**Kick-off: robot vacuum and mop with self-emptying dock**

A household brand wants a cleaning robot for flats with pets, whose owners don't want to empty a dust bin every day. We make it under contract, 60,000 sets a year. A second brand will sell the same machine, so its visible top must be changeable without touching the works.

**Robot**
- Vacuums, wet-mops and lights the floor with UV-C. It finds its own way, also in the dark.
- At most 390 mm across, bristles apart, and 110 mm high, to pass under furniture. At most 4 kg empty.
- Holds at least 250 ml of dust and 200 ml of water.
- At least 3,000 Pa at its fan, and an H13 exhaust filter.
- At least 0.25 m/s, and 60 minutes with everything running. Recharged within 6 hours.
- Crosses bevelled door sills of 15 mm.
- Doesn't drive off a stair. When lifted, its drives and UV-C light stop.
- The owner can change the battery with a common screwdriver.

**Dock**
- Empties and charges the robot unattended, and stores at least 2.5 litres of dust.
- At most 250 mm wide, 300 mm deep and 450 mm high, without the mains cord.
- 230 V, with 900 W for emptying. The brand supplies the cord, with an IEC 60320 C17 connector. Spare cord is kept at the dock.

**Both**
- At most 8 kg together, for parcel post.
- Indoor use, with hair, grit and wet floors.
- EN 60335-1 and 60335-2-2, and EN 62471 for the light.

**Cost**
The aim is 120 euros ex works for the set, without tooling. The brand sells against machines with simpler docks, so each bought assembly has to earn its place.

Processes and suppliers are open. Please come back with a layout, the main loads and an honest list of what still needs testing.

---

## What the brief asks of the machine

The robot weighs about 3.4 kg, or 33 N. On carpet I allow a drag of 0.15: 33 × 0.15 = 5 N, or 0.09 N m at each 35 mm wheel radius. Backing up the dock's edge takes about 4.4 N, which is less. The dock's hardest case is its own vacuum. At an estimated 20 kPa, still to be measured, the bag room's 0.030 m² of lid carries about 590 N. The stress in the lid's 11 mm ribs is still to be worked out.

## Four layout choices

| Question | Chosen | Alternative, and why it loses |
|---|---|---|
| Wheel drive | Motor 55 mm ahead of the axle, spur gears in a swing arm | A 25 mm gearmotor on the axle's line runs into the roller's tunnel, which starts at that line. It is also a dearer bought unit |
| Dust port | In the bin's floor | A port in the rear skin must cross the water tank, which wraps round the dust room |
| Dock's stack | Fan under the bag | With the fan on top, 1.15 kg stands higher, and the bag needs a door in the side |
| Room sensing | Turning laser in a central turret | Behind a front window it loses sight of the dock while the robot backs in |

The turret's top is at 99 mm and the deck at 79.5 mm, so the laser fits under the 110 mm limit.

## Wheels that push, drop and stop

Three stages, 12:48, 12:48 and 12:44, give 58.7:1. The drive is rated at 0.25 N m against the 0.09 needed, with 0.6 N m at peak. At 80 rpm the 70 mm wheel runs at 0.29 m/s.

The peak puts 0.6 / 0.0176 = 34 N on the last pinion's tooth, 4.3 mm wide: 34 / (4.3 × 0.8 × 0.3) = 33 MPa, against a yield of about 45 MPa for moist PA6 at room temperature. Carpet drag gives 5 MPa. Tooth life, also warm, isn't shown and needs an endurance run. Each mesh pairs nylon with acetal. Moulded gears and brushed motors serve the price.

A spring of about 17 N pulls 28 mm above the pivot: 17 × 28 / 55.4 = 8.6 N at the tyre. The wheel can drop 28 mm. A switch trips at about 21 mm, so a 15 mm sill shouldn't trip it but lifting does. A hung controller could leave the UV-C on in a lifted robot. So each switch opens when its wheel drops, and gates on the main board then hold the motor and UV-C drivers off, whatever the controller does. A broken lead has the same effect.

In reverse, the front sensors see a stair only after the wheels have passed its edge. So a cliff sensor sits 47 mm behind each wheel's axle, just ahead of the mop plate. Stopping takes an estimated 15 mm, which leaves 47 - 15 = 32 mm.

## Picking up and keeping dirt

The roller is 40 mm across and 161 mm long, and its housing floats 5 mm. A 2:1 toothed belt turns it at 1,100 rpm. Motor and roller bearing sit in one moulded case, so their distance is fixed and no tensioner is needed.

Under the filter frame the dust room is 90 × 110 × 28.7 mm, about 280 ml. Round it lie 65 cm² of tank, 41.6 mm deep: 270 ml gross. A pump drips water into a gutter in the mop plate, which forks to four outlets.

## Backing onto the dust port

Two runners under the tail slide up the dock's edge on an 18 degree slope. With 5.7 N on them and a friction of 0.36, this takes 5.7 × tan 37.8° = 4.4 N. I estimate the wheels' grip at 9.8 N, still to be tested. A flared notch leads the port's 43 mm collar to within about 2.5 mm of the middle. The docked collar squeezes a 5 mm foam seal by 1.3 mm.

From there a channel of 62 × 10 mm leads to a riser of 29 mm bore: 620 against 660 mm². The elbow's outlet, 26 mm across, has 530 mm². The narrowest place is the port in the bin's floor: 13.9 × 28 = 390 mm². The air passes bag, filter, fan and foam, and leaves by nine slots of 15 cm² in all.

## Materials and processes at 60,000 a year

| Pieces | Material | Process, and what it asks |
|---|---|---|
| Chassis, top cover, bumper, bin, gear cases | ABS | Injection moulded; 0.6 degree draft on most walls, slides for side openings |
| Dock shells, lid, recess wall, base, cord bracket | ABS V0 | Injection moulded; flame retardant near mains |
| Motor casing, bag chamber and elbow | PP V0 | Injection moulded; flame retardant round the motor; elbow welded to chamber |
| Gears, pulleys, caster, brush hubs | Acetal, PA6 | Injection moulded, gears in wire-cut cavities |
| Wheel and tyre | ABS, TPE | Tyre moulded over the wheel |
| Infrared windows, duct cover, button strip | PC | Injection moulded |
| Axle | Steel C10C | Cold headed, knurled |
| Charging pads; dock contacts | Brass; phosphor bronze | Stamped and bent, nickel plated |
| Roller tube; riser | Aluminium; PVC | Sawn from stock tube |
| Gaskets; flaps | Foam; NBR | Cut on steel-rule dies, so flat |

One base plate serves both sides of the dock, turned over. Deck plate, rims and turret cap are separate skins, so the second brand changes only those.

## Bought parts and wiring

I buy motors, fans, battery, pump, sensors, rangefinder, bearings, H13 filter, bag, power module and C18 inlet.

The main board's sockets stand round its edge. The speaker's and charging pads' leads get plugs that fit none of the 14.4 V outputs. A speaker in the pump's socket would take 14.4 V / 8 ohm = 1.8 A, or 26 W in a 1 W part. The dock board's four sockets are all different. The laser's leads have a loose loop, so they can be plugged in with the cover lifted.

## Assembly and service

Wheel arms, roller unit, laser and bin are built aside. The chassis takes the UV board, caster, sensors and brush motors, then arms and hoods, roller unit, side walls, fan, main board and bin. The top cover closes it, with the laser already on it. Battery, bumper, roller and brushes follow.

The dock is built upward from its lower shell: contacts and base, power module, recess wall, riser, motor, upper shell, chamber and lid.

The owner reaches the battery through four screws. The roller's guard unclips, and the bag lifts out under the lid.

## Check against the brief

| Target | Verdict |
|---|---|
| Robot 390 × 110 mm | Met: 350 × 99 |
| Robot 4 kg, set 8 kg | Met by estimate: 3.4 and 6.9 kg; to be weighed |
| Dock 250 × 300 × 450 mm | Met with the lid shut: 223 × 258 × 398 |
| Dust 250 ml, water 200 ml | Met: about 280 and 270 ml gross |
| Dock 2.5 l | Met: the bag's body measures 2.8 l |
| Empties and charges unattended | Without the mop, to be tested. Missed with it: the mop plate covers the port, so the robot comes in nose first and only charges. For the buyer: may emptying wait until the mop is off? If not, mop plate and docking height need a new layout |
| 3,000 Pa, H13 | H13 met by the filter's rating. The fan gives 3,300 Pa at 14.4 V, but may fall below 3,000 under 13.7 V, as pressure goes with speed squared: its maker must confirm a speed reserve. Leaks to be tested |
| 0.25 m/s | Met: 0.29 |
| 60 min | To be tested; 75 Wh / 62 W = 72 min on a new pack |
| Recharge in 6 h | To be tested; 5.2 Ah / 1.2 A = 4.3 h, plus the final taper |
| 15 mm sills | To be tested; the caster's radius is only 12 mm, so it needs the bevel. The belly stands 10 mm high, so the sill lifts it too: the push for that must be worked out against the wheels' grip |
| Stairs | To be tested both ways. Forward, the nose sensor looks 35 mm ahead of the caster's contact; in reverse, a sensor behind each wheel looks 47 mm behind the axle, against about 15 mm to stop |
| Stops when lifted | To be tested, also with the controller hung: the wheel-drop switches block the UV-C and motor drivers directly |
| Battery change | Met: four cross-head screws and a plug |
| UV-C, finding its way in the dark | Provided; dose and mapping to be tested |
| 230 V, 900 W, C17 cord | Met: 900 / 230 = 3.9 A on a 10 A inlet |
| Spare cord | Missed: the gap behind the rear bracket's lip is 6.3 mm deep, room for about one turn of 6 mm cord, or 0.23 m. The bracket must become deeper, to suit the brand's cord length |
| Hair, grit and wet floors | To be tested; roller and side brushes come off for cleaning |
| Second brand | Met by separate skins |
| Standards | To be tested; the bag chamber lies over the motor, so it is of PP V0, which costs more than plain PP. Its weld with the elbow, of the same PP V0, still needs a trial |
| 120 euros | Not costed: prices of bought units and mouldings must be gathered first; served by moulded gears, brushed drives and the shared base plate |

Four weak spots stay open. The brush hubs' necks are 0.4 mm thick at the socket's corners and must grow. The bag chamber's flat front needs ribs like its back. The lid's 3 mm knuckles may yield from about 26 N when it is forced past its open stop. Each gear cover may creep about 0.9 mm under its spring. The knuckles must become wider and the covers' hook levers thicker before release; on the first samples I will load both first.

The model that follows can't empty the robot with the mop on; that waits for the buyer's answer.

design.py (build123d, millimetres) builds the pieces and their assembly, and ends with product, the parts list, where each made piece names the folder of its shop programs. Its other words: bodies: what moves as one, the first standing still; joins: how the copies of a body hold; joints: a tree, each at 0 in the pose drawn; stops: copies that meet at the end of a range; couples: gears, screws, belts and cables; springs: their two ends; cables: drawn only; order: each copy with the way it comes from, and how far; show: about six seconds of the product at work; beside: lies by the product; slings: cloth or cord fast to two bodies; bends: pressed aside as the other moves; limbs: a latch, tab or flap that bends as part of its piece; yearly: how many are made in a year; spec: the ratings, loads, sizes and flows of such a product; drives: what moves each axis. Part 1 of 4:

FILE: design.py
import functools
import math

from build123d import *


# Robot frame: x from nose to tail, z up from the floor, origin under the laser. Dock frame: origin on the floor at its axis.
WALL, DRAFT, PLAY = 2.2, 0.6, 0.3
SLOPE = math.tan(math.radians(DRAFT))
SIDES = (1, -1)
ADD, CUT, KEEP = Mode.ADD, Mode.SUBTRACT, Mode.INTERSECT
BOSS, PILOT, CLEAR, HEAD = 6.2, 2.3, 3.2, 6.2  # for ST2.9 thread-forming screws
SMALL_BOSS, SMALL_PILOT, SMALL_CLEAR, SMALL_HEAD = 4.8, 1.75, 2.4, 4.7  # for ST2.2

# Body
BODY_R, GUARD_R, FRONT_R, FLANK_R, BELLY_R = 173, 175, 160, 163.5, 149.5
BELLY, LEDGE, SKIRT, RIM_Z, DECK, TOP = 10, 17.5, 19.5, 66, 79.5, 99
FLOOR, COVER_Z, COVER_TOP, FLANGE_Z, FLANGE_TOP = BELLY + WALL, 74.5, 77, 72, 74
PLATE_R, GAP_FRONT, GAP_REAR = 155, 4, 10
BUMPER_Z, BUMPER_TRAVEL, BUMPER_IN, BAND_TOP, BAND_IN = 20.5, 4, 170.7, 30, 156.5
WINDOW_Y, WINDOW_Z, WINDOW_T = 138, (33, 63.5), 1.3
SENSOR_X, SENSOR_Z, SENSOR_W, SENSOR_H, SENSOR_ANGLE = -43, 47, 23, 31, 104
WALL_MID, WALL_HALF, VENT_HALF = 65.8, 20.9, 17  # degrees
VENT_Z, VENT_PITCH, VENTS, VENT_W, LOUVRE_R = 35, 5.5, 5, 2.6, 172.3
WALL_LUG, WALL_LUG_Z = (161.5, 28), 26
BUTTON_X, BUTTON_L, BUTTON_W, BUTTON_Z, BUTTON_FOOT, KEY_PITCH, KEY_H, KEY_GAP = -106, 50, 16, 78.1, 75.8, 30, 5, 0.3
TURRET_R, TURRET_HOLE, CAP_Z, CAP_POST, CAP_SCREW_R, CAP_FOOT = 36, 80, 90, 3.2, 43, 67
BAND_SCREW_R, BAND_SCREW_ANGLES = 168.2, (12, 36, 56, 85)
BUMPER_PEG, SPRING_Y, SPRING_Z, SPRING_X = (-16, 158.6), 52, 25, (-156, -138)
BUMPER_SWITCH_X, SWITCH_SEAT, SWITCH_HOLES, SWITCH_H, LEVER_REACH = -144.9, 27.8, 9.5, 6.5, 13
SENSOR_FOOT, SENSOR_SEAT = (-46, -150), 27
COLUMNS, COLUMN_TOP = ((-141, 27), (-76, 80), (14, 156), (104, 128)), 62

# Underside
CASTER_X, CASTER_TRAIL, CASTER_R, CASTER_WELL, CASTER_ROOF, CASTER_TOP, CASTER_PIN, CASTER_STEM = -124, 6, 12, 45, 29, 40, 3, 8
BRUSH, BRUSH_DISH, BRUSH_SEAT, BRUSH_ARMS = (-98, 95), 36, 19.5, 3
BRUSH_EAR, BRUSH_EAR_ANGLE, BRUSH_EAR_Z, BRUSH_TURN = 24, 70, 26, 246
PAD_XS, PAD_Y, PAD_L, PAD_W, PAD_T, PAD_TAB = (-121, 95), 43, 22, 20, 0.5, 5
BATTERY, BATTERY_X, BATTERY_ROOF, BATTERY_PLUG = (38, 135, 38), -76, 51, (-83, 60)
UV_X, UV_L, UV_W, UV_T, UV_Z, UV_SCREW_Y, UV_LEAD_Y = -44, 100, 12, 1, 16, 54, 45
HATCH_SCREWS = ((-104, 25), (-44, 66))
CLIFFS, CLIFF_SEAT, CLIFF_EAR = ((-121, 72, 239), (-30, 149.6, 0), (47, 115, 90)), 27, 13  # x, y, angle; in reverse, the last sees a stair 47 before the wheel reaches it
NOSE_CLIFF = (-153, 0, 90)  # sees a stair 35 before the caster reaches it; stopping takes 15
RUNNER_X, RUNNER_Y, RUNNER_Z, RUNNER_W = (94, 118, 124, 157), 58, (4, 15), 3.2  # front end, sole, rear end; height of sole and rear end
MOP_CATCH, MOP_HOOK, MOP_BUTTON = (77, 142), 8, 62.5
GUTTER_PITCH, GUTTER_W, GUTTER_Z, OUTLET_PITCH = 9, 3, 7, 70

# Wheel modules
WHEEL_R, WHEEL_W, TRACK, HUB_R, TREADS = 35, 15, 230, 31, 20
STAGES = ((0.5, 12, 48), (0.6, 12, 48), (0.8, 12, 44))  # module, pinion, wheel
SHIFT, BACKLASH = 0.3, 0.1
SHAFTS = [sum(m * (a + b) / 2 for m, a, b in STAGES[:k]) for k in range(4)]
ARM, PIVOT_Z, CASE_Y = SHAFTS[-1], 30, 123.5
CASE_R, CASE_FLOOR, CASE_H, CASE_TOP, TUBE_D, TUBE_L, TRUNNION = (15, 21), 1.8, 14.8, 16.6, 28.4, 30.5, 8
LEVELS = ((2.4, 5.4), (5.8, 8.8), (9.2, 13.5))
CASE_SCREWS, MOTOR_SCREW = ((22, 14.5), (22, -14.5), (-11, 0), (78.5, 0)), 8.5
GEAR_PIN_Z, INNER_BUSH, OUTER_BUSH = 0.6, (-6, 4), (13.7, 16.7)
WELL_X, WELL_STEP, WELL_Y = (-72, 38), -39, (96, 105, 142.5)
HOOD_EARS, HOOD_LOW, HOOD_TOP = ((-78.6, 117), (-3, 149.3), (31, 149.3)), 53, 73
HOOK, HOOK_Y, ANCHOR, ARM_RANGE = 28, 133.5, (24, 66), (-5.2, 24.5)
DROP_SWITCH, HOOK_W, HOOD_STEP = (-54, 116.6), 8, -36.5  # the lever is free for 12 of the wheel's 28 of drop, and trips at about 21

# Roller unit
ROLLER_X, ROLLER_Z, ROLLER_R, ROLLER_HALF, TUNNEL_R = 24, 19, 20, 80.5, 22
DRIVE_END, IDLE_END, GUARD_Z, SLEEVE_PITCH = -82, 86, (3.5, 5.5), 54
FLOAT_X, FLOAT_Z, FLOAT_RANGE, SADDLE_YS, CLIP_X, CLIP_Z = -24, 19, 6, (-79.8, 83.8), -38, 21.5
BELT_TEETH, BELT_PITCH, BELT_SPAN, BELT_ANGLE = (16, 32), 2, 43.7, 25  # GT2, 136 long
ROLLER_MOTOR = (ROLLER_X - BELT_SPAN * math.cos(math.radians(BELT_ANGLE)), ROLLER_Z + BELT_SPAN * math.sin(math.radians(BELT_ANGLE)))
DRIVE_SCREWS, BELT_SCREWS, BELT_Y, BELT_COVER_Y = ((51, 19), (14, 44.5)), ((-26.7, 46.8), (32.4, 30.8)), (-89.8, -95.8), -96.8
GUARD_LATCH_Y, ROLLER_REST, GUARD_MOUTH = 58, 17, 41
SLEEVE_L, SLEEVE_CORE, PILE_ROWS, PILE_TWIST = 50, 28, 5, 25
INLET_Y, INLET_Z, THROAT_X, THROAT_TOP = 28, (25, 41), 52, 42

# Laser, fan, boards
LASER_Z, LASER_SCREW_R, ROTOR_R, ROTOR_DECK, BEARING_Z = 56, 46, 29.5, 70.5, 60.5
LASER_MOTOR, LASER_BELT_Z, LASER_PULLEYS, CORD = (-37, 37), 64, (26, 5), 2
FLAGS, FLAG_R, FLAG_Z, ENCODER_ANGLE, ENCODER_SCREW_R, ENCODER_T = 15, 24.9, 58.8, 225, 33.5, 1.2
FAN, FAN_R, FAN_Z, FAN_EARS, FAN_EAR_R = (72, 112), 30, (26, 64.2), (0, 130), 35
DUCT_Z, SPEAKER = 66.3, (76, -102)
BOARD_X, BOARD_Y, BOARD_Z, BOARD_T, BOARD_SCREWS = (-135, -55), 68, 60, 1.6, ((-127, 16), (-62, 56))

PLUGS = {  # sockets round the main board: poles, x, y, angle; upright JST PH, but for those that lie flat or are keyed
    "battery": (3, -93, 55, 180), "right wheel": (6, -75, 62.5, 0), "right brush": (2, -104, 62.5, 0), "right side": (3, -113.5, 62.5, 0), "right rear": (3, -62, 62.5, 0),
    "roller": (2, -71.5, -58.5, 0), "left wheel": (6, -85, -62.5, 0), "left brush": (2, -98.5, -62.5, 0), "left side": (5, -111, -62.5, 0), "left rear": (3, -62, -62.5, 0),
    "right front": (5, -130, 38, 90), "left front": (5, -130, -38, 90), "nose": (3, -130, 25.5, 90), "front pads": (2, -130, 0, 90),
    "fan": (4, -64.5, 43.5, 90), "laser": (7, -60, 26, 90), "UV": (2, -60, 11, 90), "rear pads": (2, -60, -11, 90), "pump": (2, -60, -24, 90), "speaker": (2, -60, -36, 90),
}
FLAT_PLUGS = {"battery": ("VH", 16), "roller": ("XH", 11), "fan": ("XH", 11)}  # JST series (10 A, 3 A), and how far from its pads the wires leave
KEYED_PLUGS = {"front pads": "EH", "rear pads": "EH", "speaker": "ZH"}  # JST series (3 A, 1 A): these leads fit none of the 14.4 V outputs
PLUG_H = {"PH": 7, "EH": 8, "ZH": 5.5}  # how far over the board the wires leave an upright plug

# Bin
BIN_X, BIN_Y, BIN_KNEE, BIN_WING, BIN_Z, BIN_RIM, BIN_TOP = 60, 78, 95, 121.2, 19.7, 63.3, 65.3
DUST_X, DUST_Y, PUMP_X, PLUG, POGO = 152, 55, 98, (126, 88), (-67, 55)
PORT_X, PORT_L, PORT_Y, PORT_Z, DRIP = 143, (-5.5, 8.4), 14, 9.5, (66, -67)
PORT_COLLAR, PORT_FLAP_SIZE, PORT_SWING = (28, 43), (22, 31), 80
FILTER_X, FILTER_Y, FILTER_Z, FILTER_HOOK, FILTER_CATCH = (78, 132), 45, 52, 20, 60
LID_HINGE, LID_Y, LID_END, LID_ROD = (68.5, 61.5), 52.9, 149.9, 2.5
TRAY_T, TRAY_Z, TRAY_WINDOW, BIN_SEAL, BIN_MAGNET, MAGNET_GAP = 1.6, 61.2, (77.3, 136.5, 48.5), (4, 3), (145.3, 30), 0.1
LATCH_X, LATCH_Y, LATCH_Z, LATCH_TRAVEL, LATCH_SPRING_X, LID_SWING = 162, 15, 44, 3, 166.2, 100

# Dock
DOCK_X, DOCK_R, DOCK_H, DOCK_SEAM, LID_Z, LID_T, DOCK_FOOT = 199, 111.5, 398, 181, 389, 2.5, 1
RECESS_X, RECESS_Z, PANEL_X, PANE_Y = -21, (14.8, 118), -24.6, (20, 60)
PANEL_BACK, PANEL_TOP, JAMB_Y, BEACON_Y = RECESS_X - 0.2, 124, 98, 24.5
DOCK_FLOOR, BASE_Z, APRON, NOTCH_X, NOTCH_Y, NOTCH_KNEE, NOTCH_Z = 12, (2, 4.5), 136, -76, 24, -112, 7
MOUTH_X, MOUTH_L, MOUTH_Y, MOUTH_Z, CONTACT_X, CONTACT_BOSS = -56, 22, 18, 17.2, -104, -62
CHANNEL_Y, CHANNEL_Z, RISER_X, RISER_D, RISER_Z, ELBOW_Z = 32, 14.7, 84, 32, (18, 325), 345
BRACKET_X, BRACKET_Y, BRACKET_Z, BRACKET_SCREW, LAMP_Z = 120, 30, (3, 10, 64), (20, 54), 142
MAINS, MAINS_DEPTH, MAINS_AT, EXHAUST_Z = (27.4, 19.8), 25, (17, 31), (76, 124)  # cut-out for IEC 60320 C18, upright, with its lugs beside the riser
LID_PIN, LID_PIN_HOLE, KNUCKLE_Y, HINGE_NOTCH, FINGER_Y = (105.5, 386), 2.91, 20, (35, 378.8), 20
KNUCKLE_W, HINGE_LUGS = 3, ((13.5, 16.7), (20.3, 24.3))  # a lug on each side of each knuckle
CHAMBER_R, CHAMBER_FRONT, CHAMBER_BACK, CHAMBER_Z, CHAMBER_FLANGE, CHAMBER_LIP = 106.5, -94, 63.6, 238, 384, 392.8
TURBINE_X, CASING_R, CASING_Z, CASING_SCREW_R, TURBINE_Z = -10, 62, 128, 67, (136, 233)
CASING_FEET, PANEL_LUG, SUPPLY_X, SUPPLY_Y = ((-45, 36), (15, 44)), (-12, 78), 42, 40
BASE_SCREWS, DUCT_SCREWS, FEET = ((-98, 60), (-20, 98), (62, 76)), ((-52, 38), (8, 38), (66, 38)), ((-72, 78), (40, 88))
DOCK_BOARD, DOCK_BOARD_X, DOCK_BOARD_Z, DOCK_BOARD_SCREW = (110, 44), -12, 70, 10

# Upright sockets on the dock board's back: poles, JST series, place along it. No two take the same plug
DOCK_PLUGS, DOCK_PLUG_V = {"supply": (3, "PH", -14), "contacts": (2, "EH", -44), "lamp": (2, "ZH", 14), "lid": (2, "PH", -30)}, -16

PITCH, HEADING = 2.5, 8
MOP_PLACE = Location((30, 140, 0), (0, 0, 90))


def polar(radius, angle, centre=(0, 0)):
    return centre[0] + radius * math.cos(math.radians(angle)), centre[1] + radius * math.sin(math.radians(angle))


def both(*spots):
    """Each spot on the right and on the left."""
    return [(x, side * y) for x, y in spots for side in SIDES]


def mirrored(half):
    """A whole outline from its half on the +y side."""
    return [*half, *((x, -y, *r) for x, y, *r in reversed(half))]


def outline(points):
    """A sketch through corners (u, v) or (u, v, radius)."""
    with BuildSketch() as sketch:
        Polygon(*(p[:2] for p in points), align=None)
        for u, v, radius in (p for p in points if len(p) > 2 and p[2] > 0):
            fillet(sketch.vertices().sort_by_distance((u, v, 0))[0], radius)
    return sketch.face()


def rect(u0, u1, v0, v1, radius=0):
    return outline([(u0, v0, radius), (u1, v0, radius), (u1, v1, radius), (u0, v1, radius)])


def disc(diameter, at=(0, 0)):
    with BuildSketch() as sketch, Locations(at):
        Circle(diameter / 2)
    return sketch.face()


def discs(diameter, spots):
    return [disc(diameter, at) for at in spots]


def oval(a, ra, b, rb=None):
    """Two circles and the tangents between them."""
    rb = rb or ra
    way, spread = math.degrees(math.atan2(b[1] - a[1], b[0] - a[0])), math.degrees(math.acos((ra - rb) / math.dist(a, b)))
    with BuildSketch() as sketch:
        with BuildLine():
            ThreePointArc(polar(ra, way + spread, a), polar(ra, way + 180, a), polar(ra, way - spread, a))
            Line(polar(ra, way - spread, a), polar(rb, way - spread, b))
            ThreePointArc(polar(rb, way - spread, b), polar(rb, way, b), polar(rb, way + spread, b))
            Line(polar(rb, way + spread, b), polar(ra, way + spread, a))
        make_face()
    return sketch.face()


def common(a, b):
    return (a & b).face()


def prisms(sketches, start, end, along="z", draft=DRAFT):
    """Sketches drawn from level start to level end, narrowing by the draft. Along x they lie in (y, z), along y in (x, z)."""
    plane, way = {"x": (Plane.YZ, 1), "y": (Plane.XZ, -1), "z": (Plane.XY, 1)}[along]
    plane, amount, solids = plane.offset(way * start), way * (end - start), []
    for face in (f for s in (sketches if isinstance(sketches, list) else [sketches]) for f in s.faces()):
        solid = Solid.extrude(plane * face, plane.z_dir * amount)
        if draft:
            walls = [f for f in solid.faces() if abs(f.normal_at().dot(plane.z_dir)) < 0.5]
            solid = solid.draft(walls, plane, math.copysign(1, amount) * draft)
        solids.append(solid)
    return solids


def pad(sketches, start, end, along="z", draft=DRAFT, mode=ADD):
    add(prisms(sketches, start, end, along, draft), mode=mode)


def pocket(sketches, mouth, floor, along="z", draft=DRAFT):
    pad(sketches, mouth, floor, along, draft, CUT)


def plain(sketches, start, end, along="z"):
    pad(sketches, start, end, along, 0)


def pierce(sketches, start, end, along="z"):
    pad(sketches, start, end, along, 0, CUT)


def turned(profile, at=(0, 0), angles=(45, 405)):
    """A profile (r, z) revolved about an upright axis."""
    solid = Solid.revolve(Plane.XZ * outline(profile), angles[1] - angles[0], Axis.Z)
    return Location((*at, 0), (0, 0, angles[0])) * solid


def turn(profile, at=(0, 0), angles=(45, 405), mode=ADD):
    add(turned(profile, at, angles), mode=mode)


def pilots(spots, mouth, floor, small=False, along="z"):
    pocket(discs(SMALL_PILOT if small else PILOT, spots), mouth, floor, along, 0.55)


def bosses(spots, root, top, small=False, along="z", floor=None):
    """Screw bosses, with their pilot holes cored down to the wall."""
    pad(discs((SMALL_BOSS if small else BOSS) + 2 * SLOPE * abs(top - root), spots), root, top, along)
    pilots(spots, top, root + math.copysign(0.5, top - root) if floor is None else floor, small, along)


def band(outer, *inner):
    return outer.cut(*inner).face()


def merged(first, *others):
    return first.fuse(*others).clean().face()


def pair(sketch):
    return [sketch, sketch.mirror(Plane.XZ)]


def square(at, length, width, angle=0):
    return Location((*at, 0), (0, 0, angle)) * rect(-length / 2, length / 2, -width / 2, width / 2)


def tube(outside, inside, start, end):
    with BuildPart() as part:
        plain(band(disc(outside), disc(inside)), start, end)
    return part.part


def sheet(sketch, start, thickness):
    with BuildPart() as part:
        plain(sketch, start, start + thickness)
    return part.part


# ---- Robot: skin

def rim_room():
    return turned([(0, RIM_Z - 1), (BODY_R - WALL, RIM_Z - 1), (BODY_R - WALL, RIM_Z), (170.3, 72.6, 5), (167.8, 77, 2), (164.8, 77, 1.5), (161.8, FLANGE_TOP + PLAY), (0, FLANGE_TOP + PLAY)])


def rim(x0, x1):
    with BuildPart() as part:
        turn([(FRONT_R, RIM_Z), (BODY_R, RIM_Z), (BODY_R - 0.4, 73, 8), (169, DECK - 0.5, 4), (164, DECK - 0.5, 3), (FRONT_R, 75.6)])
        add(rim_room(), mode=CUT)
        pad(rect(x0, x1, -200, 200), RIM_Z, DECK, mode=KEEP)
    return part.part


def make_front_rim():
    return rim(-200, GAP_FRONT)


def make_rear_rim():
    return rim(GAP_REAR, 200)


def button_slot(grow=0.0):
    reach = (BUTTON_L - BUTTON_W) / 2
    return oval((BUTTON_X - reach, 0), BUTTON_W / 2 + grow, (BUTTON_X + reach, 0))


def button_foot(grow=0.0):
    return square((BUTTON_X, 0), 8 + grow, BUTTON_W + 8 + grow)


def make_top_plate():
    with BuildPart() as part:
        turn([(TURRET_HOLE / 2, COVER_TOP), (PLATE_R, COVER_TOP), (PLATE_R, DECK - 0.5), (PLATE_R - 0.5, DECK), (TURRET_HOLE / 2, DECK, 0.6)])
        pierce(button_slot(PLAY), COVER_TOP, DECK)
    return part.part


def make_button_strip():
    """Clamped at its middle; each half bends down onto its key."""
    with BuildPart() as part:
        plain(button_slot(), BUTTON_Z, DECK - 0.2)
        chamfer(part.faces().sort_by(Axis.Z)[-1].edges(), 0.5)
        plain(common(button_foot(), button_slot()), COVER_TOP, BUTTON_Z)
        plain(button_foot(), BUTTON_FOOT, COVER_TOP)
        pad(discs(3, [(BUTTON_X + s * KEY_PITCH / 2, 0) for s in SIDES]), BUTTON_Z, BOARD_Z + BOARD_T + KEY_H + KEY_GAP)  # plungers over the keys
    return part.part


def laser_screws():
    return [polar(LASER_SCREW_R, a) for a in range(20, 360, 90)]


def cap_screws():
    return [polar(CAP_SCREW_R, a) for a in range(0, 360, 90)]


def make_top_cover():
    columns = both(*COLUMNS)
    with BuildPart() as part:
        turn([(TURRET_HOLE / 2, COVER_Z), (151.4, COVER_Z), (152, FLANGE_Z), (163, FLANGE_Z), (163, FLANGE_TOP), (154, FLANGE_TOP), (153.4, COVER_TOP), (TURRET_HOLE / 2, COVER_TOP)])
        plain(common(band(disc(337), disc(2 * FRONT_R - 2)), rect(GAP_REAR, 200, -200, 200)), FLANGE_Z, FLANGE_TOP + PLAY)  # land for the rear rim
        bosses([p for p in columns if math.hypot(*p) < BELLY_R], COVER_Z, COLUMN_TOP)
        bosses([p for p in columns if math.hypot(*p) > BELLY_R], FLANGE_Z, COLUMN_TOP, floor=FLANGE_Z)
        bosses(laser_screws(), COVER_Z, LASER_Z + 2)
        pierce([button_foot(PLAY), button_slot(PLAY)], COVER_TOP, BUTTON_FOOT)
        pierce(discs(6, [(BUTTON_X + k * KEY_PITCH / 2, 0) for k in SIDES]), COVER_TOP, COVER_Z)
        pad([rect(x - 0.7, x + 0.7, -y, y) for x, y in ((-140, 18), (-72, 50), (150, 10))], COVER_Z, FLANGE_Z + 0.4)  # ribs
    return part.part


def band_screws():
    return both(*(polar(BAND_SCREW_R, 180 - a) for a in BAND_SCREW_ANGLES))


def window_sketch(grow=0.0):
    return rect(-WINDOW_Y - grow, WINDOW_Y + grow, WINDOW_Z[0] - grow, WINDOW_Z[1] + grow, 1.5)


def sensor_outline(grow):
    reach = (SENSOR_H - SENSOR_W) / 2
    return oval((0, SENSOR_Z - reach), SENSOR_W / 2 + grow, (0, SENSOR_Z + reach))


def sensor_openings():
    """They flare outward by 30 degrees."""
    flare = prisms(sensor_outline((205 - BODY_R) * math.tan(math.radians(30))), 205, 166, "x", 30)[0]
    return [Rot(0, 0, side * SENSOR_ANGLE) * flare for side in SIDES]


def bumper_ring(outer, inner):
    """A ring that leans in with the bumper's face, between two depths under it."""
    lean = (RIM_Z - BUMPER_Z) * SLOPE
    return turned([(BODY_R + lean - inner, BUMPER_Z), (BODY_R + lean - outer, BUMPER_Z), (BODY_R - outer, RIM_Z), (BODY_R - inner, RIM_Z)])


def bumper_room():
    return prisms(disc(2 * BUMPER_IN), RIM_Z, BUMPER_Z)[0]


def make_bumper():
    with BuildPart() as part:
        add(bumper_ring(0, 5))
        add(bumper_room(), mode=CUT)
        pad(rect(-200, GAP_FRONT + 0.3, -200, 200), BUMPER_Z, RIM_Z, mode=KEEP)
        add(bumper_ring(-2, WINDOW_T) & prisms(window_sketch(), 0, -200, "x", 0)[0], mode=CUT)
        pierce([rect(y - 27, y + 27, WINDOW_Z[0] + 4, WINDOW_Z[1] - 5, 3) for y in (-62, 0, 62)], -120, -200, "x")  # behind the window
        add(sensor_openings(), mode=CUT)
        pad(discs(5.4, band_screws()), BUMPER_Z, BUMPER_Z + 8.5)
        pilots(band_screws(), BUMPER_Z, BUMPER_Z + 7, True)
        pad([s for y in (SPRING_Y, SPRING_Y - LEVER_REACH) for s in pair(rect(-math.sqrt(171.4**2 - y**2), SPRING_X[0], y - 1.6, y + 1.6))], BUMPER_Z, BUMPER_Z + 14)  # press springs and switches
    return part.part


def make_bumper_window():
    with BuildPart() as part:
        add(bumper_ring(0, WINDOW_T))
        pad(window_sketch(-0.15), 0, -200, "x", 0, KEEP)
    return part.part


def make_sensor_blank():
    """Closes the opening on the side that has no wall sensor; built facing +x."""
    with BuildPart() as part:
        add(bumper_room())
        pocket(disc(2 * BUMPER_IN - 2.6), RIM_Z, BUMPER_Z)
        pad(sensor_outline(2), 160, 180, "x", 0, KEEP)
    return part.part


BAND_Z = (LEDGE - PLAY - WALL, LEDGE - PLAY)


def band_body():
    return turned([(0, BAND_Z[0]), (166.5, BAND_Z[0], 3), (GUARD_R, BUMPER_Z - 0.5, 2), (GUARD_R + 0.1, BAND_TOP), (0, BAND_TOP)])


def make_bumper_band():
    under, over = BAND_Z
    with BuildPart() as part:
        add(band_body())
        turn([(0, under), (BAND_IN, under), (BAND_IN, over), (165.5, over), (170.6, BUMPER_Z), (173.55, BUMPER_Z), (173.7, BAND_TOP), (0, BAND_TOP)], mode=CUT)
        pad(rect(-200, GAP_FRONT - 5, -200, 200), under, BAND_TOP, mode=KEEP)
        pad(discs(7, band_screws()), under + 1, BUMPER_Z)
        add(band_body(), mode=KEEP)
        pocket(discs(SMALL_HEAD, band_screws()), under, BUMPER_Z - 2)
        pierce(discs(SMALL_CLEAR, band_screws()), under, BUMPER_Z)
        pad(discs(4, both(BUMPER_PEG)), over, SKIRT + 2)  # run in the chassis's slots
    return part.part


def make_side_wall():
    """Built about its middle, facing +x."""
    inner = BODY_R - WALL
    with BuildPart() as part:
        turn([(inner, SKIRT), (BODY_R, SKIRT), (BODY_R, RIM_Z), (inner, RIM_Z)], angles=(-30, 30))
        tip = polar(LOUVRE_R, WALL_HALF)
        pad(outline(mirrored([polar(-6, WALL_HALF + 45, tip), tip, polar(20, -2, tip)])), SKIRT, RIM_Z, draft=0, mode=KEEP)
        reach = polar(BODY_R, VENT_HALF)[1]
        pierce([oval((-reach, VENT_Z + k * VENT_PITCH), VENT_W / 2, (reach, VENT_Z + k * VENT_PITCH)) for k in range(VENTS)], 150, 180, "x")
        for y in (-36, -12, 12, 36):
            rib = prisms(rect(y - 0.8, y + 0.8, VENT_Z - 4, VENT_Z + VENTS * VENT_PITCH), BODY_R, math.sqrt(inner**2 - y**2) - 2.2, "x")[0]
            add(rib & prisms(disc(2 * inner + 0.8), 0, TOP, draft=0)[0])  # ties the louvres
        x, y = WALL_LUG
        for s in SIDES:
            lug = common(rect(x - 3.5, BODY_R, s * y - 4.5, s * y + 4.5), disc(2 * inner + 1))
            add(prisms(lug, WALL_LUG_Z - 1, WALL_LUG_Z + 3, draft=0)[0] & prisms(rect(s * y - 4, s * y + 4, WALL_LUG_Z - 0.1, WALL_LUG_Z + 2.1), 171, 150, "x")[0])
            pierce(oval((x - 8, s * y), CLEAR / 2 + 0.1, (x, s * y), CLEAR / 2), WALL_LUG_Z - 1, WALL_LUG_Z + 3)
    return part.part


def cap_core():
    return turned([(0, CAP_FOOT), (TURRET_R + (CAP_Z - CAP_FOOT) * SLOPE, CAP_FOOT), (TURRET_R, CAP_Z), (TURRET_R - 1, CAP_Z), (TURRET_R - 1, TOP - 1), (0, TOP - 1)])


def make_turret_cap():
    fins = lambda r0, r1, width: [square(polar((r0 + r1) / 2, a), r1 - r0, width, a) for a in range(0, 360, 90)]
    with BuildPart() as part:
        pad(fins(ROTOR_R + 0.7, TURRET_R + 2, CAP_POST), TOP - 2, CAP_FOOT)
        add(cap_core(), mode=KEEP)
        turn([(0, TOP - 2), (TURRET_R - 2.1, TOP - 2, 0.8), (TURRET_R - 2, CAP_Z), (TURRET_R, CAP_Z), (TURRET_R - 0.1, TOP - 1), (TURRET_R - 1, TOP), (TURRET_R - 2, TOP), (TURRET_R - 2.3, TOP - 0.3), (TURRET_R - 2.6, TOP), (0, TOP)])
        pad(fins(TURRET_R - 1, TURRET_HOLE / 2 - 0.4, CAP_POST - 0.7), CAP_FOOT, COVER_TOP)  # feet under the deck
        pad(fins(TURRET_R + 2, CAP_SCREW_R, CAP_POST - 0.7) + discs(5.6, cap_screws()), CAP_FOOT, COVER_Z - PLAY)
        pilots(cap_screws(), CAP_FOOT, CAP_FOOT + 6.5, True)
    return part.part


# ---- Robot: chassis

def belly(depth=0.0):
    """All that lies above the underside, or so far inside it."""
    edge = [(170, LEDGE), (172, SKIRT), (200, SKIRT)] if not depth else [(200, SKIRT)]
    step = [(143, BELLY), (BELLY_R, 15), (BELLY_R + 0.1, LEDGE)] if not depth else [(142.2, FLOOR), (BELLY_R - depth, 16), (BELLY_R - depth + 0.1, SKIRT)]
    return turned([(0, BELLY + depth), *step, *edge, (200, TOP), (0, TOP)])


def well_outline(grow=0.0):
    (x0, x1), (y0, y1, y2), r = WELL_X, WELL_Y, 1.5 + grow
    return outline([(x0 - grow, y0 - grow, r), (WELL_STEP + grow, y0 - grow, r), (WELL_STEP + grow, y1 - grow), (x1 + grow, y1 - grow, r), (x1 + grow, y2 + grow, r), (x0 - grow, y2 + grow, r)])


def hatch_outline(grow=0.0):
    half = [(-98.5, 17), (-109.5, 19.5), (-109.5, 30.5), (-98.5, 33), (-98.5, 72), (-33, 72)]
    return outline(mirrored(half)) if not grow else offset_sketch(outline(mirrored(half)), grow)


def offset_sketch(sketch, amount):
    return Face(sketch.outer_wire().offset_2d(amount, kind=Kind.INTERSECTION))


def battery_well(grow=0.0):
    x, y = BATTERY[0] / 2 + 1 + grow, BATTERY[1] / 2 + 1.2 + grow
    return rect(BATTERY_X - x, BATTERY_X + x, -y, y, 2 + grow)


def cliff_places():
    return [*((x, s * y, s * a) for x, y, a in CLIFFS for s in SIDES), NOSE_CLIFF]


def cliff_screws():
    return [polar(CLIFF_EAR, a, (x, y)) for x, y, a in cliff_places()]


def brush_screws():
    return both(*(polar(BRUSH_EAR, BRUSH_EAR_ANGLE + a, BRUSH) for a in (0, 180)))


def wall_screws():
    radius, spread = math.hypot(*WALL_LUG), math.degrees(math.atan2(WALL_LUG[1], WALL_LUG[0]))
    return both(*(polar(radius, WALL_MID + s * spread) for s in SIDES))


def switch_screws(x, y):
    return both(*((x, y + s * SWITCH_HOLES / 2) for s in SIDES))


def drop_switch_screws():
    x, y = DROP_SWITCH
    return [(x + s * SWITCH_HOLES / 2, y) for s in SIDES]


def runners():
    """Two skis under the tail. The dock's edge slides along their 18 degree slope and lifts the tail before the bin's collar reaches the mouth:
    5.7 N on them asks 4.4 N of push, and the sprung wheels give 9.8. Sills slide along their 14 degree front."""
    (front, toe, heel, rear), (sole, high), top = RUNNER_X, RUNNER_Z, LEDGE + 0.5
    side = prisms(outline([(front - 2, BELLY + 0.5), (toe, sole, 6), (heel, sole, 6), (rear, high), (rear + 1, top), (front - 2, top)]), -100, 100, "y", 0)[0]
    return [(blade & side) - belly(1) for blade in prisms(pair(rect(front - 5, rear + 5, RUNNER_Y - RUNNER_W / 2, RUNNER_Y + RUNNER_W / 2)), top + 1, sole - 1, draft=1.5)]


def fan_screws():
    return [polar(FAN_EAR_R, a, FAN) for a in FAN_EARS]


def pad_places():
    return both(*((x, PAD_Y) for x in PAD_XS))


def make_chassis():
    root, caster, columns, hatch_screws = BELLY + 1, (CASTER_X, 0), both(*COLUMNS), both(*HATCH_SCREWS)
    front_screws, rear_screws = both(BOARD_SCREWS[0]), both(BOARD_SCREWS[1])
    with BuildPart() as part:
        plain(merged(disc(2 * FRONT_R), common(disc(2 * FLANK_R), rect(-76, 200, -200, 200)), common(disc(344), rect(GAP_REAR, 200, -200, 200))), BELLY, SKIRT)
        add(belly(WALL), mode=CUT)

        # Front wall behind the bumper, open at the switches; seats of the bumper springs
        wall = common(band(disc(2 * FRONT_R - 0.2), disc(2 * FRONT_R - 5.4)), rect(-200, -80, -200, 200))
        pad(wall.cut(*pair(rect(-200, 0, SPRING_Y - 18, SPRING_Y + 13))), SKIRT, FLANGE_Z)
        seat = band(rect(-148, SPRING_X[1] + 2, SPRING_Y - 4.9, SPRING_Y + 4.9), rect(-150, SPRING_X[1], SPRING_Y - 2.6, SPRING_Y + 2.6))
        pad(pair(seat), root, SWITCH_SEAT)
        pad(pair(rect(-147.5, SPRING_X[1] + 1, SPRING_Y - 0.8, SPRING_Y + 0.8)), root, SPRING_Z - 2.6)
        pad(discs(4.4, switch_screws(BUMPER_SWITCH_X, SPRING_Y)), root, SWITCH_SEAT)

        # Wells, walls of the bin's bay, rails and saddles
        pad(pair(well_outline(WALL + 0.2)), root, PIVOT_Z)
        pad(hatch_outline(2), root, FLOOR + WALL)
        pad(battery_well(WALL), root, BATTERY_ROOF + WALL)
        pad(rect(UV_X - 9, UV_X + 9, -60.7, 60.7), root, UV_Z + 6)
        pad(discs(13.6, hatch_screws), root, 16.6)
        pad(disc(CASTER_WELL + 2 * WALL, caster), root, CASTER_ROOF + WALL)
        pad(disc(CASTER_STEM + 5, caster), CASTER_ROOF, CASTER_TOP)
        pad(discs(BRUSH_DISH + 2 * WALL, both(BRUSH)), root, BRUSH_SEAT)
        x, y, k, t = BIN_X - PLAY, BIN_Y + PLAY, BIN_KNEE - PLAY, 2.6
        pad(pair(outline([(x - t, 42), (x, 42), (x, y), (k, y), (k + 23.5, y + 38.3), (k + 21.3, y + 39.7), (k - 1.5, y + t), (x - t, y + t)])), root, COLUMN_TOP)
        pad([s for y, end in ((27, 146), (60, 136)) for s in pair(rect(BIN_X + 2, end, y - 0.8, y + 0.8))], root, SKIRT)
        pad([rect(FLOAT_X - 6, FLOAT_X + 6, y - 1.8, y + 1.8) for y in SADDLE_YS], root, CLIP_Z)
        pad(rect(ROLLER_X + 5, ROLLER_X + 15, IDLE_END + 7.4, IDLE_END + 9.6), root, ROLLER_REST)
        pad(band(disc(32, SPEAKER), disc(28.3, SPEAKER)), root, FLOOR + 4)
        pad(discs(11, columns), root, COLUMN_TOP)
        pad(band(rect(BIN_X - 1.5, DRIP[0] + 7, DRIP[1] - 7, -60, 1), rect(BIN_X - PLAY, DRIP[0] + 5.4, DRIP[1] - 5.4, -60.5)), root, SKIRT)  # cup under the pump's outlet

        # Bosses
        bosses(both(*HOOD_EARS), SKIRT - 8, PIVOT_Z, floor=SKIRT)
        bosses(brush_screws() + fan_screws() + wall_screws(), root, BRUSH_EAR_Z, floor=LEDGE + 0.9)
        bosses([(CLIP_X, y) for y in SADDLE_YS], root, CLIP_Z, floor=FLOOR)
        bosses(cliff_screws() + [SENSOR_FOOT], root, CLIFF_SEAT, True, floor=SKIRT)
        bosses(front_screws, CASTER_ROOF + 1, BOARD_Z, floor=BOARD_Z - 12)
        bosses(rear_screws, BATTERY_ROOF + 1, BOARD_Z)
        pad(discs(BOSS, hatch_screws), 16, 24.5)
        add(belly(), mode=KEEP)

        # Rooms that open downward
        pierce(hatch_outline(), BELLY, FLOOR)
        pocket(battery_well(), BELLY, BATTERY_ROOF)
        pocket(rect(UV_X - 7, UV_X + 7, -58.6, 58.6), BELLY, UV_Z + 4)
        pad(discs(SMALL_BOSS, both((UV_X, UV_SCREW_Y))), UV_Z + 8.5, UV_Z + 1)
        pilots(both((UV_X, UV_SCREW_Y)), UV_Z + 1, UV_Z + 7.3, True)
        pocket(discs(9.6, hatch_screws), BELLY, 14.4)
        pilots(hatch_screws, 14.4, 23)
        pocket(disc(CASTER_WELL, caster), BELLY, CASTER_ROOF)
        pocket(disc(CASTER_STEM + 0.4, caster), CASTER_ROOF, CASTER_TOP)
        pocket(discs(3.2, front_screws), CASTER_ROOF, BOARD_Z - 14)
        pocket(discs(BRUSH_DISH, both(BRUSH)), BELLY, BRUSH_SEAT - WALL)
        pocket(discs(7.4, columns), BELLY, COLUMN_TOP - 2)
        pierce(discs(CLEAR, columns), COLUMN_TOP - 2, COLUMN_TOP)
        pierce(discs(9, both(BRUSH)), BELLY, BRUSH_SEAT)

        # Openings for wheels, roller, port, sensors, pads and leads
        pocket(pair(well_outline()), PIVOT_Z, FLOOR)
        (x0, x1), (_, y1, y2) = WELL_X, WELL_Y
        pierce(pair(outline([(-41.5, y1 + 0.4), (x1 - 0.4, y1 + 0.4, 1.5), (x1 - 0.4, y2 - 0.4, 1.5), (x0 + 0.4, y2 - 0.4, 1.5), (x0 + 0.4, CASE_Y - 1), (-41.5, CASE_Y - 1)])), BELLY, FLOOR)
        for s in SIDES:
            pierce(disc(TUBE_D - 0.6, (-ARM, PIVOT_Z)), s * (WELL_Y[0] - 3), s * (WELL_Y[0] + 0.5), "y")
            pierce(disc(TRUNNION + PLAY, (-ARM, PIVOT_Z)), s * (y2 - 0.5), s * (y2 + 3), "y")
        pierce(rect(-6.5, 55, -101.5, IDLE_END + 7, 2), BELLY, FLOOR)
        for y in SADDLE_YS:
            pierce(oval((FLOAT_X, FLOAT_Z), 2.35, (FLOAT_X, CLIP_Z + 1), 2.4), y - 2, y + 2, "y")
        pocket(rect(PORT_X - 17.5, 180, -PORT_COLLAR[1] / 2 - 3.5, PORT_COLLAR[1] / 2 + 3.5, 2), SKIRT, BELLY)
        pocket([square((x, y), 18.8, 7.6, a) for x, y, a in cliff_places()], SKIRT, BELLY)
        pilots(switch_screws(BUMPER_SWITCH_X, SPRING_Y), SWITCH_SEAT, SKIRT, True)
        pierce(pair(oval(BUMPER_PEG, 2.1, (BUMPER_PEG[0] + BUMPER_TRAVEL, BUMPER_PEG[1]))) + [square(p, 13, 5) for p in both(MOP_CATCH)], LEDGE, SKIRT)
        pierce([square((x + s * (PAD_L - PAD_T) / 2, y), PAD_T + 0.6, PAD_TAB) for x, y in pad_places() for s in SIDES], BELLY, FLOOR)
        pierce([disc(5, DRIP), *discs(2.5, [SPEAKER] + [polar(r, a, SPEAKER) for r, step in ((5, 60), (10, 30)) for a in range(0, 360, step)])], BELLY, FLOOR)
        pierce(square(BATTERY_PLUG, 10, 10), BATTERY_ROOF, BATTERY_ROOF + WALL)
        pierce(disc(9, (UV_X, UV_LEAD_Y)), UV_Z + 4, UV_Z + 6)  # passes a JST PH plug
        pocket(rect(BIN_X - 5, BIN_X, POGO[0] - 6.1, POGO[0] + 6.1), COLUMN_TOP, POGO[1] - 2.5)
        plain(band(disc(7.4, DRIP), disc(5, DRIP)), BELLY, BELLY - 0.8)  # drip lip over the mop's gutter
        add(runners())
    return part.part


def make_battery_cover():
    screws = both(*HATCH_SCREWS)
    with BuildPart() as part:
        plain(hatch_outline(-PLAY), BELLY, FLOOR)
        pad(discs(9, screws), FLOOR, 14.4)
        pierce(discs(HEAD, screws), BELLY, 12.6)
        pierce(discs(CLEAR, screws), BELLY, 14.4)
        pierce(square((UV_X, 0), UV_W - 4, UV_L - 4), BELLY, FLOOR)
        pierce(square((UV_X, 0), UV_W + 0.6, UV_L + 0.6), FLOOR - 1, FLOOR)
    return part.part


def make_battery_pad():
    return sheet(square((0, 0), 30, 110), 0, 1)


def make_charging_pad():
    half, t = PAD_L / 2, PAD_T
    with BuildPart() as part:
        plain(rect(-half + 2 * t, half - 2 * t, -PAD_W / 2, PAD_W / 2, 1), 0, t)
        plain(outline([(-half, 6), (-half, 0, 2 * t), (half, 0, 2 * t), (half, 6), (half - t, 6), (half - t, t, t), (t - half, t, t), (t - half, 6)]), -PAD_TAB / 2, PAD_TAB / 2, "y")  # tabs
    return part.part


def make_caster_fork():
    with BuildPart() as part:
        turn([(0, 7), (16, 7, 4), (21, 9.2), (21, 10.2), (18.5, 10.2), (15.6, 9), (0, 9)])
        pad(rect(CASTER_TRAIL - 15.2, CASTER_TRAIL + 15, -10.9, 10.9, 7), 9, 27.2)
        pad(disc(CASTER_STEM + 3), 27.2, CASTER_ROOF - 0.15)
        pad(disc(CASTER_STEM), CASTER_ROOF - 0.15, CASTER_TOP + PLAY)
        pocket(rect(CASTER_TRAIL - 13.2, CASTER_TRAIL + 13, -8.5, 8.5, 4.8), 7, 25)
        pilots([(0, 0)], CASTER_TOP + PLAY, 28)
        pierce(disc(CASTER_PIN - 0.09, (CASTER_TRAIL, CASTER_R)), -12, 12, "y")
    return part.part


def make_caster_roller():
    with BuildPart() as part:
        half = [(1.7, 8), (3.6, 8), (3.7, 1), (9.1, 1), (9.2, 7.5), (10.7, 7.5), (CASTER_R - 0.1, 3.6, 8)]
        turn([*half, (CASTER_R, 0), *((r, -z, *f) for r, z, *f in reversed(half)), (1.6, 0)])
    return part.part


def tuft_grooves():
    return [square(polar(25, a := 360 * k / BRUSH_ARMS), 16, 3, a) for k in range(BRUSH_ARMS)]


def make_brush_hub():
    arms = [360 * k / BRUSH_ARMS for k in range(BRUSH_ARMS)]
    with BuildPart() as part:
        turn([(1.6, 8.4), (HEAD / 2, 8.4), (HEAD / 2 + 0.1, 6), (13, 6), (12, 8.4), (5, 9), (4.8, 15.5), (3, 15.5), (3, 10.4), (1.6, 10.4)])
        pad([square(polar(21.5, a), 21, 5.4, a) for a in arms], 6, 9.4)
        pocket(square((0, 0), 6.2, 6.2), 15.5, 10.4)  # takes the square shaft
        pierce(tuft_grooves(), 6, 8.2)
    return part.part


def make_bristles():
    """Free, it slopes on, and its tip hangs over 10 below the floor: it always presses."""
    rows = ((32, 0, 7.1, 3, 2.2), (38, -0.5, 2.3, 3.8, 2.6), (46, -2.4, 1.4, 5, 2.6), (63, -9, 2.1, 8, 2.2), (72, -17, 2, 10, 1.4))  # radius, sweep, height, width, thickness
    with BuildPart() as part:
        loft([Plane.YZ.offset(r) * square((y, z), w, t) for r, y, z, w, t in rows])
        plain(rect(17, rows[0][0], -1.5, 1.5), 6, 8.2)
        pierce([outline([(60, y + 9.5), (73, y - 1.4), (73, y + 0.2)]) for y in (-19.6, -17.2, -14.8)], -3, 10)
    return part.part


# ---- Wheel modules: built along the arm (x) with the shafts outboard (z)

def gear(module, teeth, shift, turn_by=0.0):
    """A 20 degree involute spur gear with a tooth on +x, or turned by that share of a pitch."""
    pitch, angle = module * teeth / 2, math.radians(20)
    base, root, tip = pitch * math.cos(angle), pitch - (1.25 - shift) * module, pitch + (1 + shift) * module
    involute = lambda r: math.tan(a := math.acos(min(base / r, 1))) - a
    half = lambda r: math.degrees((math.pi / 2 + 2 * shift * math.tan(angle) - BACKLASH) / teeth + involute(pitch) - involute(r))
    flank = (root, (max(root, base) + tip) / 2, tip)
    with BuildSketch() as sketch:
        with BuildLine():
            for k in range(teeth):
                middle = 360 * (k + turn_by) / teeth
                for s in SIDES:
                    ThreePointArc(*(polar(r, middle + s * half(r)) for r in flank))
                Line(polar(tip, middle - half(tip)), polar(tip, middle + half(tip)))
                Line(polar(root, middle + half(root)), polar(root, middle + 360 / teeth - half(root)))
        make_face()
    return sketch.face()


def make_motor_pinion():
    module, teeth, _ = STAGES[0]
    with BuildPart() as part:
        plain(gear(module, teeth, SHIFT), LEVELS[0][0] - 0.4, LEVELS[0][1] + 0.3)
        pierce(disc(1.95), 0, CASE_H)
    return part.part

def cluster_gear(stage):
    (module, _, teeth), (next_module, pinion, _), (z0, z1) = STAGES[stage], STAGES[stage + 1], LEVELS[stage]
    with BuildPart() as part:
        plain(gear(module, teeth, -SHIFT, 0.5), z0, z1)
        plain(gear(next_module, pinion, SHIFT), z1, LEVELS[stage + 1][1] + 0.2)
        pierce(band(disc(module * teeth - 6), disc(9)), z0, z0 + 1.2)
        pocket(disc(2.25), z0, CASE_H, draft=0.52)
    return part.part


def make_first_gear():
    return cluster_gear(0)


def make_second_gear():
    return cluster_gear(1)


def make_axle_gear():
    (module, _, teeth), (z0, z1) = STAGES[2], LEVELS[2]
    with BuildPart() as part:
        plain(gear(module, teeth, -SHIFT, 0.5), z0, z1)
        pocket(band(disc(28), disc(11.6)), z0, z1 - 2.2)
        pierce(disc(4.91), z0, z1)
    return part.part


def case_outline(inset=0.0):
    return oval((0, 0), CASE_R[0] - inset, (ARM, 0), CASE_R[1] - inset)


def make_gear_case():
    axle, first, second, (z0, z1) = (ARM, 0), (SHAFTS[1], 0), (SHAFTS[2], 0), INNER_BUSH
    with BuildPart() as part:
        pad(merged(case_outline(), disc(5.6, CASE_SCREWS[3])), CASE_H, 0, draft=1)
        pocket(case_outline(1.6), CASE_H, CASE_FLOOR, draft=1)
        pad(discs(5.2, CASE_SCREWS[:3]), CASE_FLOOR, CASE_H)
        pilots(CASE_SCREWS, CASE_H, CASE_FLOOR + 1, True)
        pad(disc(TUBE_D), 0, -TUBE_L, draft=0.9)
        pocket(disc(25.4), -TUBE_L, 0, draft=0.75)
        pad([square(polar(14, a), 2, 2.2, a) for a in (135, 225)], 0, WELL_Y[0] + PLAY - CASE_Y)  # stop on the well's wall
        plain(disc(5, first), CASE_FLOOR, LEVELS[0][0] - 0.2)
        pad(disc(5.4, second), CASE_FLOOR, LEVELS[1][0] - 0.2)
        pad(disc(13, axle), 0, z0)
        pad(disc(13, axle), CASE_FLOOR, LEVELS[2][0] - 0.2, draft=1.2)  # the axle gear's hub bears on it
        turn([(0, z0), (4.53, z0), (4.46, z1 - 2.8), (4.46, z1), (3.6, z1), (3.7, LEVELS[2][0]), (0, LEVELS[2][0])], axle, mode=CUT)  # the bush lies between this shoulder and the wheel
        pierce(discs(2.05, (first, second)), GEAR_PIN_Z, CASE_H)  # blind here and in the cover: the pins are shut in, and borne at both ends
        pierce([disc(6.6), *discs(3.2, both((0, MOTOR_SCREW)))], 0, CASE_FLOOR)
    return part.part


def gear_cover(side):
    hook, first, second = (0, -side * HOOK), (SHAFTS[1], 0), (SHAFTS[2], 0)
    lever = merged(oval((0, 0), HOOK_W / 2, hook), outline([(u, -side * v) for u, v in ((-9.5, 11), (9.5, 11), (HOOK_W / 2, 19.5), (-HOOK_W / 2, 19.5))]))
    with BuildPart() as part:
        plain(merged(case_outline(), disc(5.6, CASE_SCREWS[3]), lever), CASE_H, CASE_TOP)
        plain(band(lever, case_outline(-PLAY)), CASE_H, CASE_H - 1.6)
        pad(disc(4, hook), CASE_H, 1.5)  # takes the spring's hook; its end rides up the wheel-drop switch's lever
        for pin, (_, top) in zip((first, second), LEVELS[1:]):
            pad(disc(5.4, pin), CASE_H, top + 0.4)
        pad(disc(11), CASE_TOP, WELL_Y[2] - PLAY - CASE_Y)
        pad(disc(TRUNNION), CASE_TOP, CASE_TOP + 5)
        pocket(disc(4.4), CASE_H, CASE_TOP + 3.2)
        plain([disc(11, (ARM, 0)), *discs(5.4, (first, second))], CASE_H, CASE_TOP + 1)
        plain(disc(11, (ARM, 0)), OUTER_BUSH[0], CASE_H)
        pierce(disc(7.91, (ARM, 0)), *OUTER_BUSH)  # the bush lies between this shoulder and the axle gear
        pierce(disc(5.8, (ARM, 0)), CASE_H, CASE_TOP + 1)
        pocket(discs(2.2, (first, second)), LEVELS[1][1], GEAR_PIN_Z + 16.25, draft=0.55)
        pierce(discs(SMALL_HEAD, CASE_SCREWS), CASE_TOP - 0.8, CASE_TOP)
        pierce(discs(SMALL_CLEAR, CASE_SCREWS), CASE_H, CASE_TOP)
    return part.part


def make_right_gear_cover():
    return gear_cover(1)


def make_left_gear_cover():
    return gear_cover(-1)


WHEEL_Z = (TRACK / 2 - WHEEL_W / 2 - CASE_Y, TRACK / 2 + WHEEL_W / 2 - CASE_Y)
AXLE_HEAD, AXLE_END, WHEEL_BORE = WHEEL_Z[0] + 1, CASE_TOP + 1, 5.97  # reamed; the axle's knurl bites into it


def make_axle():
    with BuildPart() as part:
        turn([(0, AXLE_HEAD - 2), (4.5, AXLE_HEAD - 2, 0.5), (4.5, AXLE_HEAD), (3, AXLE_HEAD), (3, LEVELS[2][0] - 0.9), (2.5, LEVELS[2][0]), (2.5, AXLE_END - 0.4), (2.1, AXLE_END), (0, AXLE_END)])
    return part.part


def make_wheel():
    z0, z1 = WHEEL_Z
    with BuildPart() as part:
        turn([(WHEEL_BORE / 2, AXLE_HEAD), (5, AXLE_HEAD), (5.5, z0), (HUB_R, z0), (HUB_R - 0.3, z1), (HUB_R - 2, z1), (HUB_R - 2.3, z0 + 2), (5.7, z0 + 2), (5.5, INNER_BUSH[0] - PLAY), (WHEEL_BORE / 2, INNER_BUSH[0] - PLAY)])
        pad([square(polar(17.2, a), 24.5, 1.3, a) for a in range(0, 360, 60)], z0 + 2, -8)  # ribs
    return part.part


def make_tyre():
    (z0, z1), step = WHEEL_Z, 360 / TREADS
    middle = (z0 + z1) / 2
    with BuildPart() as part:
        turn([(HUB_R, z0), (WHEEL_R - 0.9, z0), (WHEEL_R - 0.1, z0 + 1), (WHEEL_R, middle), (WHEEL_R - 0.1, z1 - 1), (WHEEL_R - 0.9, z1), (HUB_R - 0.3, z1)])
        for face, shift in ((z0, 0.25), (z1, 0.75)):
            pocket([square(polar(WHEEL_R, a := step * (k + shift)), 4.4, 3.6, a) for k in range(TREADS)], face, middle)
    return part.part


def hood_body(inset=0.0):
    body = prisms(well_outline(WALL - inset), PIVOT_Z, HOOD_TOP - inset)[0]
    return body - prisms(rect(-100, HOOD_STEP + inset, 80, 160), HOOD_TOP + 1, HOOD_LOW - inset)[0]


def spring_eye():
    """The opening of the stirrup that the wheel spring is hooked into."""
    return prisms(rect(ANCHOR[0] - 1, ANCHOR[0] + 5, HOOK_Y - 1.5, HOOK_Y + 1.5), HOOD_TOP, ANCHOR[1] - 1)[0]


def make_right_hood():
    lean = [math.radians(a) for a in ARM_RANGE]
    front, rear = (-ARM + math.copysign(HOOK_W / 2, a) / math.cos(a) + (HOOD_LOW - PIVOT_Z) * math.tan(a) for a in lean)
    screws = drop_switch_screws()
    with BuildPart() as part:
        add(hood_body())
        plain([oval(p, 3.8, (p[0] + 4.5, p[1]) if p[0] < WELL_X[0] else (p[0], p[1] - 4.5)) for p in HOOD_EARS], PIVOT_Z, PIVOT_Z + 2)
        add(hood_body(WALL), mode=CUT)
        pierce(discs(CLEAR, HOOD_EARS), PIVOT_Z, PIVOT_Z + 2)
        pierce(rect(front, rear, CASE_Y + 0.5, WELL_Y[2] - 0.6), HOOD_LOW - WALL, HOOD_LOW)  # its ends stop the arm
        pocket(rect(rear - 1, ANCHOR[0], HOOK_Y - 4.5, HOOK_Y + 4.5), HOOD_LOW - WALL, HOOD_TOP)
        pad(rect(ANCHOR[0], ANCHOR[0] + 2.4, HOOK_Y - 5, HOOK_Y + 5), HOOD_TOP - WALL, ANCHOR[1] - 4)
        add(spring_eye(), mode=CUT)
        pad(discs(SMALL_BOSS, screws), HOOD_LOW - WALL, HOOD_LOW - 7)
        pilots(screws, HOOD_LOW - 7, HOOD_LOW, True)
        pierce(disc(TUBE_D - 0.6, (-ARM, PIVOT_Z)), WELL_Y[0] - 3, WELL_Y[0] + 0.5, "y")
        pierce(disc(TRUNNION + PLAY, (-ARM, PIVOT_Z)), WELL_Y[2] - 0.5, WELL_Y[2] + 3, "y")
    return part.part


def make_left_hood():
    with BuildPart() as part:
        add(make_right_hood())
        mirror(about=Plane.XZ, mode=Mode.REPLACE)
    return part.part


WHEEL_SPRING_ENDS = (Vector(-ARM + 2.2, HOOK_Y, PIVOT_Z + HOOK), Vector(ANCHOR[0] - 0.3, HOOK_Y, ANCHOR[1]))
WHEEL_SPRING = (0.8, 6, round((WHEEL_SPRING_ENDS[1] - WHEEL_SPRING_ENDS[0]).length, 1))  # wire, outside, fitted length
BUMPER_SPRING = (0.4, 5, SPRING_X[1] - SPRING_X[0] - 0.2)
LATCH_SPRING = (0.5, 5.2, BIN_RIM - 2 - BIN_Z - 2)


def coil(wire, outside, length):
    return tube(outside, outside - 2 * wire, 0, length)


def make_wheel_spring():
    return coil(*WHEEL_SPRING)


def make_bumper_spring():
    return coil(*BUMPER_SPRING)


def make_latch_spring():
    return coil(*LATCH_SPRING)


# ---- Roller unit

ROLLER = (ROLLER_X, ROLLER_Z)
PULLEY_R = [teeth * BELT_PITCH / (2 * math.pi) - 0.25 for teeth in BELT_TEETH]


def tunnel(inset=0.0):
    """The roller housing's outer body, or the room so far inside it."""
    r, plan = TUNNEL_R + 2 - inset, lambda more: rect(ROLLER_X - TUNNEL_R - 2 + inset - more, ROLLER_X + TUNNEL_R + 2 - inset + more, DRIVE_END - inset, IDLE_END + 2 - inset)
    dome = prisms(disc(2 * r, ROLLER), DRIVE_END - 5, IDLE_END + 5, "y", 0)[0] & prisms(plan(5), ROLLER_Z, 50)[0]
    return dome + prisms(plan(0), ROLLER_Z, GUARD_Z[1], draft=-DRAFT if inset else DRAFT)[0]


def throat_passage():
    return rect(-INLET_Y - 2, INLET_Y + 2, ROLLER_Z + 2, THROAT_TOP - 2, 2)


def make_roller_housing():
    outside, (rear, top) = TUNNEL_R + 2, DRIVE_SCREWS
    with BuildPart() as part:
        add(tunnel())
        pad(rect(ROLLER_X, THROAT_X, -INLET_Y - 4, INLET_Y + 4), ROLLER_Z, THROAT_TOP)
        plain([oval(rear, BOSS / 2, (rear[0] - 4, rear[1])), oval(top, BOSS / 2, (top[0], top[1] - 6), BOSS / 2 + 0.1)], DRIVE_END, DRIVE_END + 10, "y")
        plain([square((ROLLER_X, y), 2 * outside + 2.4, 14) for _, y in both((0, GUARD_LATCH_Y))], ROLLER_Z - 2, ROLLER_Z)  # ledges for the guard's latches
        arm = rect(FLOAT_X - 10, ROLLER_X - TUNNEL_R, IDLE_END, IDLE_END + 2.6)
        pad(arm, FLOAT_Z, 13.2)  # its toe meets the floor at the top of the float
        pad(arm, FLOAT_Z, FLOAT_Z + 5)
        plain(disc(4.4, (FLOAT_X, FLOAT_Z)), IDLE_END + 1, IDLE_END - 5.5, "y")
        plain(rect(ROLLER_X + 7, ROLLER_X + 13, IDLE_END + 1, IDLE_END + 10), ROLLER_REST, ROLLER_Z)
        add(tunnel(2), mode=CUT)
        pocket(throat_passage(), THROAT_X, ROLLER_X + 4, "x")
        pocket(rect(ROLLER_X - 6.3, ROLLER_X + 6.3, IDLE_END - 1, IDLE_END + 3), GUARD_Z[1], ROLLER_Z + 6.1)
        pilots(DRIVE_SCREWS, DRIVE_END, DRIVE_END + 8.6, along="y")
    return part.part


def belt_room(inset=0.0):
    return oval(ROLLER, 13.1 - inset, ROLLER_MOTOR)


def roller_motor_screws():
    return [polar(MOTOR_SCREW, 90 - BELT_ANGLE + a, ROLLER_MOTOR) for a in (0, 180)]


def make_drive_case():
    outside, face = TUNNEL_R + 2, DRIVE_END - 2
    end = merged(common(disc(2 * outside, ROLLER), rect(-50, 60, ROLLER_Z, 60)), rect(ROLLER_X - outside, ROLLER_X + outside, GUARD_Z[1], ROLLER_Z))
    with BuildPart() as part:
        pad(merged(end, belt_room(-0.3), oval((FLOAT_X, FLOAT_Z), 4, ROLLER_MOTOR, 9), *discs(7, DRIVE_SCREWS), *discs(5.6, BELT_SCREWS)), DRIVE_END, face, "y", 2)
        pad(band(merged(belt_room(), *discs(5.2, BELT_SCREWS)), belt_room(1.6)), face, BELT_COVER_Y, "y", 1.2)
        pad(disc(19.6, ROLLER), face, DRIVE_END - 6, "y", 2)
        pad(disc(4.4, (FLOAT_X, FLOAT_Z)), DRIVE_END, DRIVE_END + 5.5, "y")
        pierce(disc(15.91, ROLLER), DRIVE_END - 6, DRIVE_END - 1, "y")  # the bearing lies between this shoulder and the pulley
        pocket(disc(16.2, ROLLER), DRIVE_END - 6, DRIVE_END - 3.8, "y", 3)  # lead-in
        pierce([disc(13, ROLLER), disc(7.2, ROLLER_MOTOR), *discs(CLEAR, [*DRIVE_SCREWS, *roller_motor_screws()])], DRIVE_END, face, "y")
        pilots(BELT_SCREWS, BELT_COVER_Y, face - 2, True, "y")
    return part.part


def make_belt_cover():
    with BuildPart() as part:
        plain(merged(belt_room(), *discs(5.2, BELT_SCREWS)), BELT_COVER_Y, BELT_COVER_Y - 1.8, "y")
        pad(disc(3.9, ROLLER), BELT_COVER_Y, BELT_COVER_Y + 5, "y")  # journal of the pulley
        pierce(discs(SMALL_CLEAR, BELT_SCREWS), BELT_COVER_Y, BELT_COVER_Y - 1.8, "y")
    return part.part
